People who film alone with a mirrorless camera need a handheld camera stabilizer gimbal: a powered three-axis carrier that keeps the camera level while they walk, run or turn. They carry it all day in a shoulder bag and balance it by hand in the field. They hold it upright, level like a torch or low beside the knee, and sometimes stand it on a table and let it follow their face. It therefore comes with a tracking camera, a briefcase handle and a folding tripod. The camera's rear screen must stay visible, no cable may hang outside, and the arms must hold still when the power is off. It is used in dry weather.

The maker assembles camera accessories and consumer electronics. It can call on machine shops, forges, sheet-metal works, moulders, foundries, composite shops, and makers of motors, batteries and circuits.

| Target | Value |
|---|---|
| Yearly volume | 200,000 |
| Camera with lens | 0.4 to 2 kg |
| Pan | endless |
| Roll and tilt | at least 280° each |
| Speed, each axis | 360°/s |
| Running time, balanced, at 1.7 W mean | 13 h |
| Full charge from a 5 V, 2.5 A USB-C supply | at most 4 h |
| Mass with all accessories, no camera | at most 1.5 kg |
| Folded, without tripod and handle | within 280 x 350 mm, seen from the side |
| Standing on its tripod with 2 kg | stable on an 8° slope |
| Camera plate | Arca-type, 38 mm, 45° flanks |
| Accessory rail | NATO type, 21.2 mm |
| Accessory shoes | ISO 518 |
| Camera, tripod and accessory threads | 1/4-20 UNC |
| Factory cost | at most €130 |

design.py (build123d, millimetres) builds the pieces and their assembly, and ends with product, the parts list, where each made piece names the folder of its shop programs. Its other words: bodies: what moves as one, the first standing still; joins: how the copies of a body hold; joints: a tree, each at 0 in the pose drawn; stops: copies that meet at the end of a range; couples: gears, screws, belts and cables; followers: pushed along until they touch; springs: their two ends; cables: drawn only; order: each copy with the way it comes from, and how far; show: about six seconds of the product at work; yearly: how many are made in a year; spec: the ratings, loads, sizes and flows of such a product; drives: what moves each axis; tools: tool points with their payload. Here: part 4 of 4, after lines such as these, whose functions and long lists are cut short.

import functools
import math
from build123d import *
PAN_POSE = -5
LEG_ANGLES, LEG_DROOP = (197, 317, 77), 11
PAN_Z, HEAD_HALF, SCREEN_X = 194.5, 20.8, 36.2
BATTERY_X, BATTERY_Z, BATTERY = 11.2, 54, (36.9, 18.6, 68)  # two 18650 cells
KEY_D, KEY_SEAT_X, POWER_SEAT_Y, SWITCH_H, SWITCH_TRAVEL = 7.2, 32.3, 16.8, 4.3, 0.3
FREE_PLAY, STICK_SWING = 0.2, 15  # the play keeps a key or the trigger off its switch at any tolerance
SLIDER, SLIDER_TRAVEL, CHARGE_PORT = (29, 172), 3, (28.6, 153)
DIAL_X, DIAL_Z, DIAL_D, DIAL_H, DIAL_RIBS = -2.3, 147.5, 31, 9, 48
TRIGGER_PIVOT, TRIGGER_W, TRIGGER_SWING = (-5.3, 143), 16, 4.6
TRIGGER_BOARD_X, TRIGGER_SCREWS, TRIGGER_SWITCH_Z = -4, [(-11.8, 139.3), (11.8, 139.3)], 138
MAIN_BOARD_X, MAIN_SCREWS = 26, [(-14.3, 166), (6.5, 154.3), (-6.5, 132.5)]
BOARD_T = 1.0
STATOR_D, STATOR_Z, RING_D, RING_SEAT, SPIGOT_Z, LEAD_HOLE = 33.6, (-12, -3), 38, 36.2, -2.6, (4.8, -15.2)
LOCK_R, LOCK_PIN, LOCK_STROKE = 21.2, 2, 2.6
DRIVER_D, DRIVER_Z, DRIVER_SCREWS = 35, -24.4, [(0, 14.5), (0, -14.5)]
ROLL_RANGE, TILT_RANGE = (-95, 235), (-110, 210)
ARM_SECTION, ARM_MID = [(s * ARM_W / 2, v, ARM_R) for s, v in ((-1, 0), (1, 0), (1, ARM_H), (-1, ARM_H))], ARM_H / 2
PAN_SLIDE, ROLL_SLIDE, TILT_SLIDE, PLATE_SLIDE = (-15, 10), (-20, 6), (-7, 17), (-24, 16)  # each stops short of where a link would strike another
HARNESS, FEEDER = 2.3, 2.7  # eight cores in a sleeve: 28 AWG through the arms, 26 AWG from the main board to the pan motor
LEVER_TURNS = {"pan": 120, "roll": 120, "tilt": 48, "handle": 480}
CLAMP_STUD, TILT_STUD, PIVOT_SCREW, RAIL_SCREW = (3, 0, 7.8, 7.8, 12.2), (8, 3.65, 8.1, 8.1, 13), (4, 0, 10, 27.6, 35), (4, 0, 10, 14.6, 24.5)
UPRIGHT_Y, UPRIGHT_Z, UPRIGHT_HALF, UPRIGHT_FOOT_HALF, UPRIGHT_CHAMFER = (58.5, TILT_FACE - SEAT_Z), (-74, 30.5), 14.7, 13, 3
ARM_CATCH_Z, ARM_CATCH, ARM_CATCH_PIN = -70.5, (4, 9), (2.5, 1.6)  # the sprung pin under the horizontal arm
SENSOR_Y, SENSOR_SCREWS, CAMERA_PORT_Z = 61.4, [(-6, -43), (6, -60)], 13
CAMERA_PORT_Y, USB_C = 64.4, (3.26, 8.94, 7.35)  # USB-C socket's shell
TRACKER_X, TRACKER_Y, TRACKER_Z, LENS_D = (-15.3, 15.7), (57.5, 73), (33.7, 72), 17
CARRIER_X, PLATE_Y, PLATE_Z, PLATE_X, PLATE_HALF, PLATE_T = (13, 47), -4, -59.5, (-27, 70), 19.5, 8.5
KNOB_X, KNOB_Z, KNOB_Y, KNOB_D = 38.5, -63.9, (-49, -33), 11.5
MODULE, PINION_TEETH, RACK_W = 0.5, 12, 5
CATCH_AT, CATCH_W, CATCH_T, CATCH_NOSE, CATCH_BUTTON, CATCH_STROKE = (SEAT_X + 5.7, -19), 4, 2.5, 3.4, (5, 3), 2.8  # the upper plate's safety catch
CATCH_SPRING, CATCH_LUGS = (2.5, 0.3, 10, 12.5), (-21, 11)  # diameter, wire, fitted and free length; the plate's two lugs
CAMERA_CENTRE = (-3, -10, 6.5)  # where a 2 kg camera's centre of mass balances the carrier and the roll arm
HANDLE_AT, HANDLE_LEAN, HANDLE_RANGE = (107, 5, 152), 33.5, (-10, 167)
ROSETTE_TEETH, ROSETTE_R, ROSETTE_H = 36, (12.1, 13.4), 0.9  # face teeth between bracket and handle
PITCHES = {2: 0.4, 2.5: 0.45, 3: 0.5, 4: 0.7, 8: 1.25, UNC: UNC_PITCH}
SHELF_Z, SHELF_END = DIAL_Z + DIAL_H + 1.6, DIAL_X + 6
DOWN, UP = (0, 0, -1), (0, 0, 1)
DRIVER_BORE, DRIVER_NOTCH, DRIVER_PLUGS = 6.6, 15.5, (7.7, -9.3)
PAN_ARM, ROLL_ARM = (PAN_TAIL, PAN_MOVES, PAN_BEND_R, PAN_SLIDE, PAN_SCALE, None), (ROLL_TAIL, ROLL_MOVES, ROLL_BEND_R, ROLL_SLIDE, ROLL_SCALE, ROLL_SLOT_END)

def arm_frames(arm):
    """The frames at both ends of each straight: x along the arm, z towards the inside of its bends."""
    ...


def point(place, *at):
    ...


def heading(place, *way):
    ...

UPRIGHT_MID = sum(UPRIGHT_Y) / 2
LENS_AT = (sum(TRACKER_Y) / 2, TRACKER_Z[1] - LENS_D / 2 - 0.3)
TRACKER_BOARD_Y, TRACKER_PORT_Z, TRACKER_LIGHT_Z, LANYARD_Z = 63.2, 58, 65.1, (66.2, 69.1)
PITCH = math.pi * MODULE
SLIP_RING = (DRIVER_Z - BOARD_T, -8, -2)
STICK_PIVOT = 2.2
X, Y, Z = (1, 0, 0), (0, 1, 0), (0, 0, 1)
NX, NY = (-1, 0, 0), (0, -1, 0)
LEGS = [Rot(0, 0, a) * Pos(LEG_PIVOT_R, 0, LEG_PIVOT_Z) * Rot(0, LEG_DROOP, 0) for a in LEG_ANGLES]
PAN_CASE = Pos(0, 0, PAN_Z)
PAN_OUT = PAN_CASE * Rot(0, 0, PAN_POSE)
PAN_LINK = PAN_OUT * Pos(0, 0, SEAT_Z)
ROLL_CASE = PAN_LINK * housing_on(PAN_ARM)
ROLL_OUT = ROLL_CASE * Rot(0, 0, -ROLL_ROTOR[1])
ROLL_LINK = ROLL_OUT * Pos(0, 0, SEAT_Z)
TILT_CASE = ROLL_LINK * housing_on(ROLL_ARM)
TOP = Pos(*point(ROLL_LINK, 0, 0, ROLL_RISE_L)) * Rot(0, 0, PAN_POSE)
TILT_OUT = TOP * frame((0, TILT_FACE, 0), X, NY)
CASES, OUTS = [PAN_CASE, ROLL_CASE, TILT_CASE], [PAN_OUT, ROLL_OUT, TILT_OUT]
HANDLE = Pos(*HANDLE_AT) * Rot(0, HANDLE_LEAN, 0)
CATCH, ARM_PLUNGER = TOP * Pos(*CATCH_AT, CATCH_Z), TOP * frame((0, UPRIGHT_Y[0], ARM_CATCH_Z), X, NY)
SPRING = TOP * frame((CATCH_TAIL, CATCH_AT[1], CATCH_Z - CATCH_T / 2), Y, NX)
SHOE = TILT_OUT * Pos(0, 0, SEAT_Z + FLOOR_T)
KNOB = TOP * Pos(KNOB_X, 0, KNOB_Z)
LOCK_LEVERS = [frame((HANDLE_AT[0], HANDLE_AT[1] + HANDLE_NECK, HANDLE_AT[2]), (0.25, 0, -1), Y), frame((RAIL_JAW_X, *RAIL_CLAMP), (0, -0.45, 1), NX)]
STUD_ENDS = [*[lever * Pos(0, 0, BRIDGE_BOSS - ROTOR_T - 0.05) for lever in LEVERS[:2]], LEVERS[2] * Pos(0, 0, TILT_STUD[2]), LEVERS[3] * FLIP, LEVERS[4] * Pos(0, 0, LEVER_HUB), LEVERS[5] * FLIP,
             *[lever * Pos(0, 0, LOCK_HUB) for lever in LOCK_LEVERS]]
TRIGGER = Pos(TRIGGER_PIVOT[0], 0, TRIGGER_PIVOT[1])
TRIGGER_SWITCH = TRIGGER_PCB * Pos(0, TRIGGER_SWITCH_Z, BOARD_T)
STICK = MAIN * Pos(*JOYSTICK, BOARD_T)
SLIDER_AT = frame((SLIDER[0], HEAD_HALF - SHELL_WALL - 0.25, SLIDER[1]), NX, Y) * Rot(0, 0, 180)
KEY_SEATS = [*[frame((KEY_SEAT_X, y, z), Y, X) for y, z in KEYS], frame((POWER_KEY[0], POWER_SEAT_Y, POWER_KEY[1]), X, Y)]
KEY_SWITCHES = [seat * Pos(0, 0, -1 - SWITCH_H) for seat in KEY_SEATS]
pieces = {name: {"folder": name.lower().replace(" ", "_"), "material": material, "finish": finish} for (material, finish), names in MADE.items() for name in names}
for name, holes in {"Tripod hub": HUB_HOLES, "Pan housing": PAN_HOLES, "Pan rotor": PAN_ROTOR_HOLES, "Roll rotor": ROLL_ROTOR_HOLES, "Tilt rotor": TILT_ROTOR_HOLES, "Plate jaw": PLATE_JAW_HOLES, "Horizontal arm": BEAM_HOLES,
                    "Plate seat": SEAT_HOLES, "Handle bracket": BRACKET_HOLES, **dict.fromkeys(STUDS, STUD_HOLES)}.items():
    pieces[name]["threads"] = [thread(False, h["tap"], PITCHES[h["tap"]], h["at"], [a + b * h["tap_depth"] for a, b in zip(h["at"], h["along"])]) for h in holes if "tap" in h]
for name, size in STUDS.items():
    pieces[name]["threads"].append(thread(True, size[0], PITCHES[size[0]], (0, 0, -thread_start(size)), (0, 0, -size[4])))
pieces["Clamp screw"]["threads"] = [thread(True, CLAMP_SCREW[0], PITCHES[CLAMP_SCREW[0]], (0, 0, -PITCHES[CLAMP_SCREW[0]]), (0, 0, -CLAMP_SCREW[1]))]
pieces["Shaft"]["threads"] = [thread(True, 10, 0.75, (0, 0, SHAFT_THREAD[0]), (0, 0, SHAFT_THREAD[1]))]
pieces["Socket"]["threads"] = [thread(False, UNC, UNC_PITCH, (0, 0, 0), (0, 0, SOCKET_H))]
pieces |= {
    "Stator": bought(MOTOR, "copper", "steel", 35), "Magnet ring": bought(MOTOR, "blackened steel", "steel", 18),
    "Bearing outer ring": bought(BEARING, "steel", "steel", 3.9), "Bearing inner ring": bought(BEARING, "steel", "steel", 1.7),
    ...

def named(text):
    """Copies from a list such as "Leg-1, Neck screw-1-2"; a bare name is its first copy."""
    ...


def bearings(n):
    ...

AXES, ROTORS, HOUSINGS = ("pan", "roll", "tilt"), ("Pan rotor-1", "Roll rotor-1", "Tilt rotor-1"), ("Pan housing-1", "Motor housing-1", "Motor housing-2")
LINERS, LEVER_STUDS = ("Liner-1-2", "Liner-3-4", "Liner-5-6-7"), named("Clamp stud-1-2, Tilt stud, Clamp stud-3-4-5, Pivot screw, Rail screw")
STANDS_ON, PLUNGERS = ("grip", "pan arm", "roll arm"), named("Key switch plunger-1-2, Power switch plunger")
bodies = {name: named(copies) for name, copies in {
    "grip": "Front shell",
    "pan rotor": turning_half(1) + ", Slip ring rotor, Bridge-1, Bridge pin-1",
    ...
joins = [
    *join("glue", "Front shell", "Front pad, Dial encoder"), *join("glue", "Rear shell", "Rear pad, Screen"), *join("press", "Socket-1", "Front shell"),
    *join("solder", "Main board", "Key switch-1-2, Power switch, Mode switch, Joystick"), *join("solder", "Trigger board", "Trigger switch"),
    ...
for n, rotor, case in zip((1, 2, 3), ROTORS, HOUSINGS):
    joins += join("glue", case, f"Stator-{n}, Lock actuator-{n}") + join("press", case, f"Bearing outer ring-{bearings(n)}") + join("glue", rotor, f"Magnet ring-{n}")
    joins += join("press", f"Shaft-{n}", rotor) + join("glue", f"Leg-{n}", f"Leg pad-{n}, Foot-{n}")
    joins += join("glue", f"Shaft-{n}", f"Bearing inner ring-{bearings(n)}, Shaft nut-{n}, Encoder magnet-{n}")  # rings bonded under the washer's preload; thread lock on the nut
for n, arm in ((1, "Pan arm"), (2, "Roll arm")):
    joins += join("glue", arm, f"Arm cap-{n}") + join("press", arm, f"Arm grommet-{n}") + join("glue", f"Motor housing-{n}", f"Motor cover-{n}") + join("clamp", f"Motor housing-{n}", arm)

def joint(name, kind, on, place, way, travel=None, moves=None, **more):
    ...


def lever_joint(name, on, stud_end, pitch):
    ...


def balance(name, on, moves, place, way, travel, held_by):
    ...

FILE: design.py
joints = [
    joint("pan", "hinge", "grip", PAN_CASE, Z, moves="pan rotor"),
    balance("pan", "pan rotor", "pan arm", PAN_LINK, X, PAN_SLIDE, "Bridge-1, Pan arm"),
    joint("roll", "hinge", "pan arm", ROLL_CASE, Z, ROLL_RANGE, "roll rotor"),
    balance("roll", "roll rotor", "roll arm", ROLL_LINK, X, ROLL_SLIDE, "Bridge-2, Roll arm"),
    joint("tilt", "hinge", "roll arm", TILT_CASE, DOWN, TILT_RANGE, "tilt rotor"),
    balance("tilt", "tilt rotor", "tilt arm", SHOE, Y, TILT_SLIDE, "Slide shoe, Upright arm"),
    joint("plate balance", "slide", "tilt arm", TOP * Pos(KNOB_X, PLATE_Y, PLATE_Z), X, PLATE_SLIDE, "plates", holds_by=named("Plate jaw, Lower plate")),
    joint("knob", "hinge", "tilt arm", KNOB * Pos(0, -20, 0), Y),
    *[lever_joint(f"{axis} lever", f"{axis} rotor", end, pitch) for axis, end, pitch in zip(AXES, STUD_ENDS, (PITCHES[CLAMP_STUD[0]], PITCHES[CLAMP_STUD[0]], -PITCHES[TILT_STUD[0]]))],
    joint("plate catch", "slide", "plates", CATCH, NX, (0, CATCH_STROKE)),
    joint("arm catch", "slide", "tilt arm", ARM_PLUNGER, DOWN, (0, ARM_CATCH_PIN[1])),
    *[joint(f"{axis} lock", "slide", on, case * Pos(LOCK_R, 0, -8), Z, (0, LOCK_STROKE), **({"after": {"pan": -PAN_POSE}} if axis == "pan" else {})) for axis, on, case in zip(AXES, STANDS_ON, CASES)],
    *[joint(f"leg {n}", "hinge", "grip", place, Y, (0, 90 - LEG_DROOP), lifted=True, holds_by=[f"Leg washer-{n}", f"Leg-{n}"]) for n, place in enumerate(LEGS, 1)],
    joint("handle", "turn-slide", "grip", HANDLE, Y, range={"turn": list(HANDLE_RANGE), "slide": [0, ROSETTE_H]}, after={"handle lever": LEVER_TURNS["handle"], "handle.slide": ROSETTE_H},
          holds_by=named("Handle bracket, Handle body")),
    lever_joint("handle lever", "grip", LOCK_LEVERS[0], PITCHES[PIVOT_SCREW[0]]),
    joint("dial", "hinge", "grip", Pos(DIAL_X, 0, SHELF_Z), Z),
    joint("trigger", "hinge", "grip", TRIGGER, NY, (0, TRIGGER_SWING), holds_by="hand"),
    joint("trigger plunger", "slide", "grip", TRIGGER_SWITCH * Pos(0, 0, 3), DOWN, (0, SWITCH_TRAVEL)),
    *[joint(f"key {n}", "slide", "grip", seat, DOWN, (0, FREE_PLAY + SWITCH_TRAVEL)) for n, seat in enumerate(KEY_SEATS, 1)],
    *[joint(f"plunger {n}", "slide", "grip", place * Pos(0, 0, 3), DOWN, (0, SWITCH_TRAVEL)) for n, place in enumerate(KEY_SWITCHES, 1)],
    joint("slider", "slide", "grip", SLIDER_AT, Y, (-SLIDER_TRAVEL, SLIDER_TRAVEL), holds_by=named("Mode switch, Mode switch lever")),
    joint("joystick", "ball", "grip", STICK * Pos(0, 0, STICK_PIVOT), Z, (-STICK_SWING, STICK_SWING), holds_by="hand"),
]


def cable(d, *stretches):
    """A cable through points: each stretch is a body, a frame and the points in it."""
    spots = [(body, Vector(*point(place, *p))) for body, place, points in stretches for p in points]
    ways = [((spots[min(i + 1, len(spots) - 1)][1] - p).normalized() if i + 1 < len(spots) else Vector()) + ((p - spots[i - 1][1]).normalized() if i else Vector()) for i, (_, p) in enumerate(spots)]
    return {"d": d, "finish": "black rubber", "through": [[body, [round(v, 2) for v in p], [round(v, 3) for v in way.normalized()]] for (body, p), way in zip(spots, ways)]}


def driver_plug(side):
    """Into a driver board's socket: the bus comes in at +x and leaves at -x."""
    return [(side * 14, 0, DRIVER_Z - BOARD_T - 1.6), (DRIVER_PLUGS[side < 0], 0, DRIVER_Z - BOARD_T)]


def through_arm(body, link, arm, case):
    """From the shaft's mouth along the arm's bore, with a rolling loop for its slide, and round the lock to the next driver board."""
    bore = [(-9, -6, 5.7), (-14.5, 0, 5.7), (-9, 6.2, 5.7), (2, 6.2, 5.7), (16, 3.5, 5.5), (28, 0, ARM_MID)] + [point(f, 0, 0, ARM_MID) for pair in arm_frames(arm) for f in pair][1:-1]
    return [(body, link, bore), (body, case, [(40, 0, -12.5), (31, 0, -12.5), (27.4, 0, -16.5), (27, 0, -23), (25.6, 0, -27.2), (19, 0, -28.2), *driver_plug(1)])]


def into_shaft(body, case):
    return body, case, [*OUT_OF_DRIVER, (0, 3.6, -29), (0, 0, -25.2), (0, 0, -20)]


HERE = Location()
OUT_OF_DRIVER = [*driver_plug(-1)[::-1], (-15.4, 4, -28), (-11, 9.4, -28.8), (-4.5, 8.8, -29)]
OUT_OF_SHAFT = [(0, 0, 0), (0, 0, 9.5), (-3, -2.6, 13.6)]
# Supply rails
#   VBAT 7.2 V, 8 A: battery pack with its own protection -> main board J1 -> fuse 7 A -> Q1, which the power key switches off: that stops all drives and every other load. The processor measures the pack
#   VMOT 7.2 V, 2.2 A peak for each motor, on three cores and contacts a pole: main board J3 -> pan driver -> fuse 5 A -> slip ring (5 + 5 rings, 2 for the RS-485 bus) -> roll driver -> tilt driver -> sensor board
#   +5V, 1 A: converter on the sensor board -> a resettable fuse each for the camera port (0.5 A) and the dock contacts (0.2 A, switched off without the tracker)
#   +3V3, 0.15 A: a step-down converter on the main and tracker boards, a linear regulator on the others.  VBUS 5 V, 2.5 A: USB-C socket -> charger on the main board, 1.3 A into the pack; no quick charging
# Each motor: the three-phase bridge of its own driver board, by its phase leads. Each lock: the H-bridge of the same board. Each encoder: two Hall sensors on that board
# Inertial sensor and camera port: sensor board, on the bus. Screen, joystick, keys, slider, dial and trigger: the main board's processor
cables = [
    *[cable(1.5, ("grip", Pos(0, y, 0), [(13, 3, BATTERY_Z + BATTERY[2]), (14, 3, 126), (21.5, 2.6, 132), (24.6, 2, 135.5), (MAIN_BOARD_X, 2, 139.5)])) for y in (-1, 1)],
    cable(FEEDER, ("grip", HERE, [(MAIN_BOARD_X, -2.6, 164.5), (24.2, -2.6, 160.5), (20, -2.5, 159), (17.2, -1, 163.5)]), ("grip", PAN_CASE, driver_plug(1))),
    *[cable(0.7, ("grip", Pos(0, y, 0), [(MAIN_BOARD_X, 11.8, 146.5), (22.5, 7, 144), (18, 2, 141.5), (4, -3.5, 141), (TRIGGER_BOARD_X + BOARD_T, -5, 141)])) for y in (-0.6, 0.6)],
    cable(1, ("grip", HERE, [(MAIN_BOARD_X, 11, 162), (22, 7.5, 159.5), (16, 3.5, 159.5), (9, 2, 160.5), (DIAL_X + 5, 0, 161)])),
    cable(0.3, ("grip", HERE, [(MAIN_BOARD_X + BOARD_T, 3, 177), (28, 3, 181), (31, 3, 181.5), (SCREEN_X - 3.2, 3, 178)])),
    cable(HARNESS, ("grip", PAN_CASE, [*OUT_OF_DRIVER, (0, 4, -30), (0, 0, SLIP_RING[0] - 1)])),
    cable(HARNESS, ("pan rotor", PAN_OUT, [(0, 0, SLIP_RING[2]), *OUT_OF_SHAFT[1:]]), *through_arm("pan arm", PAN_LINK, PAN_ARM, ROLL_CASE)),
    cable(HARNESS, into_shaft("pan arm", ROLL_CASE), ("roll rotor", ROLL_OUT, OUT_OF_SHAFT), *through_arm("roll arm", ROLL_LINK, ROLL_ARM, TILT_CASE)),
    cable(HARNESS, into_shaft("roll arm", TILT_CASE), ("tilt rotor", TILT_OUT, [(0, 0, 0), (0, 0, 11.5), (3, -2, 15)]), ("tilt arm", TOP, [(6, 65.6, -7), (4.5, 65.6, -13), (-5.5, 65.6, -17), (-5, 65.4, -24), (0, 64.4, -29), (0, SENSOR_Y + BOARD_T, -34)])),
    cable(1, ("tilt arm", TOP, [(-4.6, SENSOR_Y, 13), (-4.2, 60.5, 17), (-2.5, 60.6, 21.8), (-0.6, 63.6, 23.8), (0, UPRIGHT_MID, 26), (0, UPRIGHT_MID, TRACKER_Z[0] - 2.5)])),
    cable(1.2, ("tilt arm", TOP, [(UPRIGHT_HALF - 0.15 - USB_C[2], CAMERA_PORT_Y, CAMERA_PORT_Z), (5.6, 64, 15), (5, 63.8, 21.5), (4.8, 62, 23.4), (4.6, 60.5, 21.5), (4.6, 60.5, 17), (4.6, SENSOR_Y, 13)])),
    cable(0.8, ("tilt arm", TOP, [(0, UPRIGHT_MID, TRACKER_Z[0] + 2.5), (0, 66.2, 38.5), (0, TRACKER_BOARD_Y + BOARD_T, 40.5)])),
    cable(0.3, ("tilt arm", TOP, [(TRACKER_X[0] + 11, *LENS_AT), (-1, 66.5, LENS_AT[1]), (1.8, TRACKER_BOARD_Y + BOARD_T, LENS_AT[1])])),
    *[cable(0.9, (body, case * Pos(x, 0, 0), [(LEAD_HOLE[1] + 0.4, 0, STATOR_Z[0] - 1.4), (LEAD_HOLE[1] + 0.4, 0, -18.5), (-12.5, 0.5, DRIVER_Z)])) for body, case in zip(STANDS_ON, CASES) for x in (-1.1, 0, 1.1)],
    *[cable(0.6, (body, case * Pos(0, y, 0), [(LOCK_R - 3.1, 0, -20), (14, 0, -20.5), (11.5, 0, DRIVER_Z)])) for body, case in zip(STANDS_ON, CASES) for y in (-0.6, 0.6)],
]


def put(copies, way=None, travel=30, place=HERE, **more):
    step = {"put": [copies] if copies.startswith("@") else named(copies), **more}
    return {**step, "from": heading(place, *way), "travel": travel} if way else step


def group(name, *steps):
    return {"group": name, "steps": list(steps)}


def motor_steps(n):
    case, axis = CASES[n - 1], AXES[n - 1]
    return [
        put(HOUSINGS[n - 1]), put(f"Bearing outer ring-{2 * n - 1}, Bearing inner ring-{2 * n - 1}", Z, 10, case), put(f"Bearing outer ring-{2 * n}, Bearing inner ring-{2 * n}", DOWN, 25, case), put(f"Stator-{n}", Z, 20, case),
        group(f"{axis} rotor", put(ROTORS[n - 1]), put(f"Shaft-{n}", Z, 45, case), put(f"Magnet ring-{n}", DOWN, 30, case)), put(f"@{axis} rotor", Z, 30, case),
        *[put(copies, DOWN, 35, case) for copies in (f"Wave washer-{n}", f"Shaft nut-{n}", f"Encoder magnet-{n}", f"Lock actuator-{n}, Lock pin-{n}", f"Driver board-{n}", f"Driver screw-{bearings(n)}")],
    ]


def clamp_steps(n, arm):
    out = OUTS[n - 1]
    return [*[put(copies, Z, 20, out) for copies in (LINERS[n - 1], f"Clamp stud-{n}", f"Clamp lever-{n}", arm)], put(f"Arm cap-{n}", NX, 10, out), put(f"Bridge-{n}", Z, 15, out), put(f"Bridge pin-{n}", X, 30, out),
            put(f"Clamp screw-{n}", Z, 10, out)]


def neck_steps(n):
    case, axis = CASES[n - 1], AXES[n - 1]
    return [put(f"Arm grommet-{n - 1}", NX, 6, case), group(f"{axis} motor", *motor_steps(n)), put(f"@{axis} motor", NX, 20, case), put(f"Neck screw-{bearings(n - 1)}", Z, 20, case), put(f"Motor cover-{n - 1}", DOWN, 15, case)]


order = [
    put("Front shell"), put("Socket-1", path=[[0, 0, 3.25], [40, 0, 0]]), put("Trigger", X, 50),
    group("trigger board", put("Trigger board"), put("Trigger switch, Trigger switch plunger", NX, 10)), put("@trigger board", X, 40), put("Trigger board screw-1-2", X, 30),
    group("dial", put("Dial encoder, Dial encoder shaft"), put("Dial", DOWN, 12)), put("@dial", X, 45),
    group("pan motor", *motor_steps(1), put("Slip ring, Slip ring rotor", DOWN, 35)), put("@pan motor", X, 50), put("Frame screw-3-4", X, 25), put("Battery", X, 35),
    group("panel", put("Rear shell"), put("Screen", X, 10), put("Key-1-2", NX, 25), put("Key-3", NY, 10), put("Slider", NY, 10),
          group("main board", put("Main board"), put("Key switch-1, Key switch plunger-1", X, 10), put("Key switch-2, Key switch plunger-2", X, 10), put("Power switch, Power switch plunger", NX, 10),
                put("Mode switch, Mode switch lever", X, 10), put("Joystick, Joystick stick", X, 10)),
          put("@main board", path=[[0, -0.1, 0], [-30, 0, 0]]), put("Main board screw-1-2-3", NX, 20), put("Joystick cap", X, 10)),
    put("@panel", X, 30), put("Shell screw-1-2, Frame screw-1-2", X, 35), put("Panel screw-1", NY, 10), put("Panel screw-2", Y, 10), put("Front pad", NX, 35), put("Rear pad", X, 25),
    put("Rail", NY, 10), put("Rail fixing screw-1-2", NY, 12),
    *clamp_steps(1, "Pan arm"), *neck_steps(2), *clamp_steps(2, "Roll arm"), *neck_steps(3),
    *[put(copies, NY, 25, TOP) for copies in (LINERS[2], "Tilt stud", "Clamp lever-3", "Upright arm", "Slide shoe", "Shoe screw", "Clamp screw-3", "Arm catch, Arm catch pin")],
    put("Camera socket", X, 10, TOP), put("Lead bush", Z, 6),
    group("dock", put("Dock"), put("Dock contacts, Dock magnet-1-2", Z, 6)), put("@dock", Z, 8), put("Dock screw-1", NX, 10, TOP), put("Dock screw-2", X, 10, TOP),
    *[put(copies, NY, 25, TOP) for copies in ("Sensor board", "Sensor screw-1-2", "Upright cover")],  # the leads are plugged in on the board's open side before the cover goes on
    group("carrier", put("Horizontal arm"),
          group("plates", put("Lower plate"), put("Rack", DOWN, 8), put("Stop screw-2", DOWN, 10),
                group("seat", put("Plate seat"), put("Plate catch", DOWN, 10), put("Catch spring", DOWN, 6)), put("@seat", Z, 10), put("Seat screw-1-2", Z, 12)),
          put("@plates", X, 80, TOP), put("Stop screw-1", DOWN, 15), put("Balance knob", NY, 60, TOP), put("Knob clip", DOWN, 10), put("Plate jaw", NY, 15, TOP),
          *[put(copy, DOWN, 15) for copy in ("Clamp stud-3", "Clamp lever-4", "Clamp screw-4")], *[put(copy, Y, 15, TOP) for copy in ("Clamp jaw-1", "Clamp stud-4", "Clamp lever-5", "Clamp screw-5")]),
    put("@carrier", DOWN, 35, aside={"Arm catch pin-1": heading(ARM_PLUNGER, 0, 0, -ARM_CATCH_PIN[1])}),
    group("upper plate", put("Upper plate"), put("Plate pad-1-2", Z, 5), put("Camera screw", DOWN, 20), put("Retaining ring", in_place="opened"), put("Camera guide", X, 10, TOP), put("Guide screw-1-2", X, 10, TOP),
          put("Key magnet-1-2", DOWN, 12), put("Plate key", NX, 12, TOP)),
    *[put(copy, Z, 15) for copy in ("Clamp jaw-2", "Clamp stud-5", "Clamp lever-6", "Clamp screw-6")], put("@upper plate", NY, 55, TOP, aside={"Plate catch-1": heading(CATCH, -CATCH_STROKE, 0, 0)}),
    group("tracker", put("Tracker shell"), put("Tracker contacts, Dock magnet-3-4", DOWN, 6), put("Tracker board", path=[heading(TOP, -1.15, 0, 0), heading(TOP, 0, -12, 0)]), put("Lens ring", NX, 6, TOP), put("Camera module", NX, 18, TOP), put("Lens glass", NX, 6, TOP),
          put("Tracker lid", NY, 6, TOP), put("Latch-1", X, 6, TOP), put("Latch-2", NX, 6, TOP)), put("@tracker", Z, 10),
    group("handle", put("Handle body"), put("Handle upper pad", NX, 30, HANDLE), put("Handle lower pad", X, 30, HANDLE), group("handle cap", put("Handle cap"), put("Socket-2", DOWN, 12, HANDLE)), put("@handle cap", Z, 10, HANDLE)),
    group("briefcase", put("Handle bracket"), put("Rail pin", Y, 10), put("@handle", Y, 20), put("Pivot screw", Y, 40), put("Lock lever-1", Y, 12), put("Clamp screw-7", Y, 8)),
    put("@briefcase", path=[[4, 0, 0], [0, -70, 0]]), put("Rail jaw", NX, 16), put("Rail screw", NX, 28), put("Lock lever-2", NX, 12), put("Clamp screw-8", NX, 8),
    group("tripod", put("Tripod hub"),
          *[step for n, place in enumerate(LEGS, 1) for step in (group(f"leg {n}", put(f"Leg-{n}"), put(f"Leg pad-{n}", Z, 10, place), put(f"Foot-{n}", DOWN, 12, place), put(f"Leg pin-{n}", Y, 20, place), put(f"Leg washer-{n}", Y, 8, place)), put(f"@leg {n}", DOWN, 20))],
          put("Hub plate", DOWN, 10), put("Hub screw-1-2-3", DOWN, 12), put("Tripod stud", DOWN, 35)), put("@tripod", DOWN, 10),
]

product = {
    "name": "Three-axis handheld camera gimbal with tracking camera, briefcase handle and tripod",
    "yearly": 200000,
    "pieces": pieces, "bodies": bodies, "joins": joins, "joints": joints, "cables": cables, "order": order,
    "stops": [{"joint": f"leg {n}", "at": 0, "between": [f"Leg-{n}", "Tripod hub-1"]} for n in (1, 2, 3)],
    "springs": [{"copy": "Catch spring-1", "from": ["plate catch", point(SPRING, 0, 0, 0)], "to": ["plates", point(SPRING, 0, 0, CATCH_SPRING[2])]}],
    "couples": [{"follows": "knob", "drive": "plate balance", "ratio": 360 / (PITCH * PINION_TEETH), "between": named("Balance knob, Rack")}],
    "followers": [{"joint": "trigger plunger", "between": named("Trigger switch plunger, Trigger"), "toward": -1},
                  *[{"joint": f"plunger {n}", "between": [copy, f"Key-{n}"], "toward": -1} for n, copy in enumerate(PLUNGERS, 1)]],
    "drives": [*[{"joint": axis, "by": [f"Stator-{n}", f"Magnet ring-{n}"], "rated": 0.15, "peak": 0.24, "speed": 360, "brake": False} for n, axis in enumerate(AXES, 1)],
               *[{"joint": f"{axis} lock", "by": [f"Lock actuator-{n}", f"Lock pin-{n}"], "rated": 2, "peak": 4, "speed": 6} for n, axis in enumerate(AXES, 1)]],
    # The camera's weight acts at its centre of mass, which the slides bring onto the axes; the motors hold it only when so balanced
    "tools": [{"on": "Upper plate-1", "at": point(TOP, *CAMERA_CENTRE), "payload_kg": 2}],
    "show": [{"move": {"pan": 70}, "seconds": 1.2}, {"move": {"tilt": 60, "pan": 0}, "seconds": 1.2}, {"move": {"tilt": -45, "roll": 30}, "seconds": 1.2}, {"move": {"tilt": 0, "roll": -60}, "seconds": 1},
             {"move": {"roll": 110}, "seconds": 1.2}, {"move": {"roll": 0, "pan": 360}, "seconds": 2}],
    "spec": {"grams": 1180, "volts": 7.2, "watts": 1.7, "run_hours": 13, "mates": [["Socket-1", "1/4-20"], ["Socket-2", "1/4-20"], ["Camera screw-1", "1/4-20"]]},
}
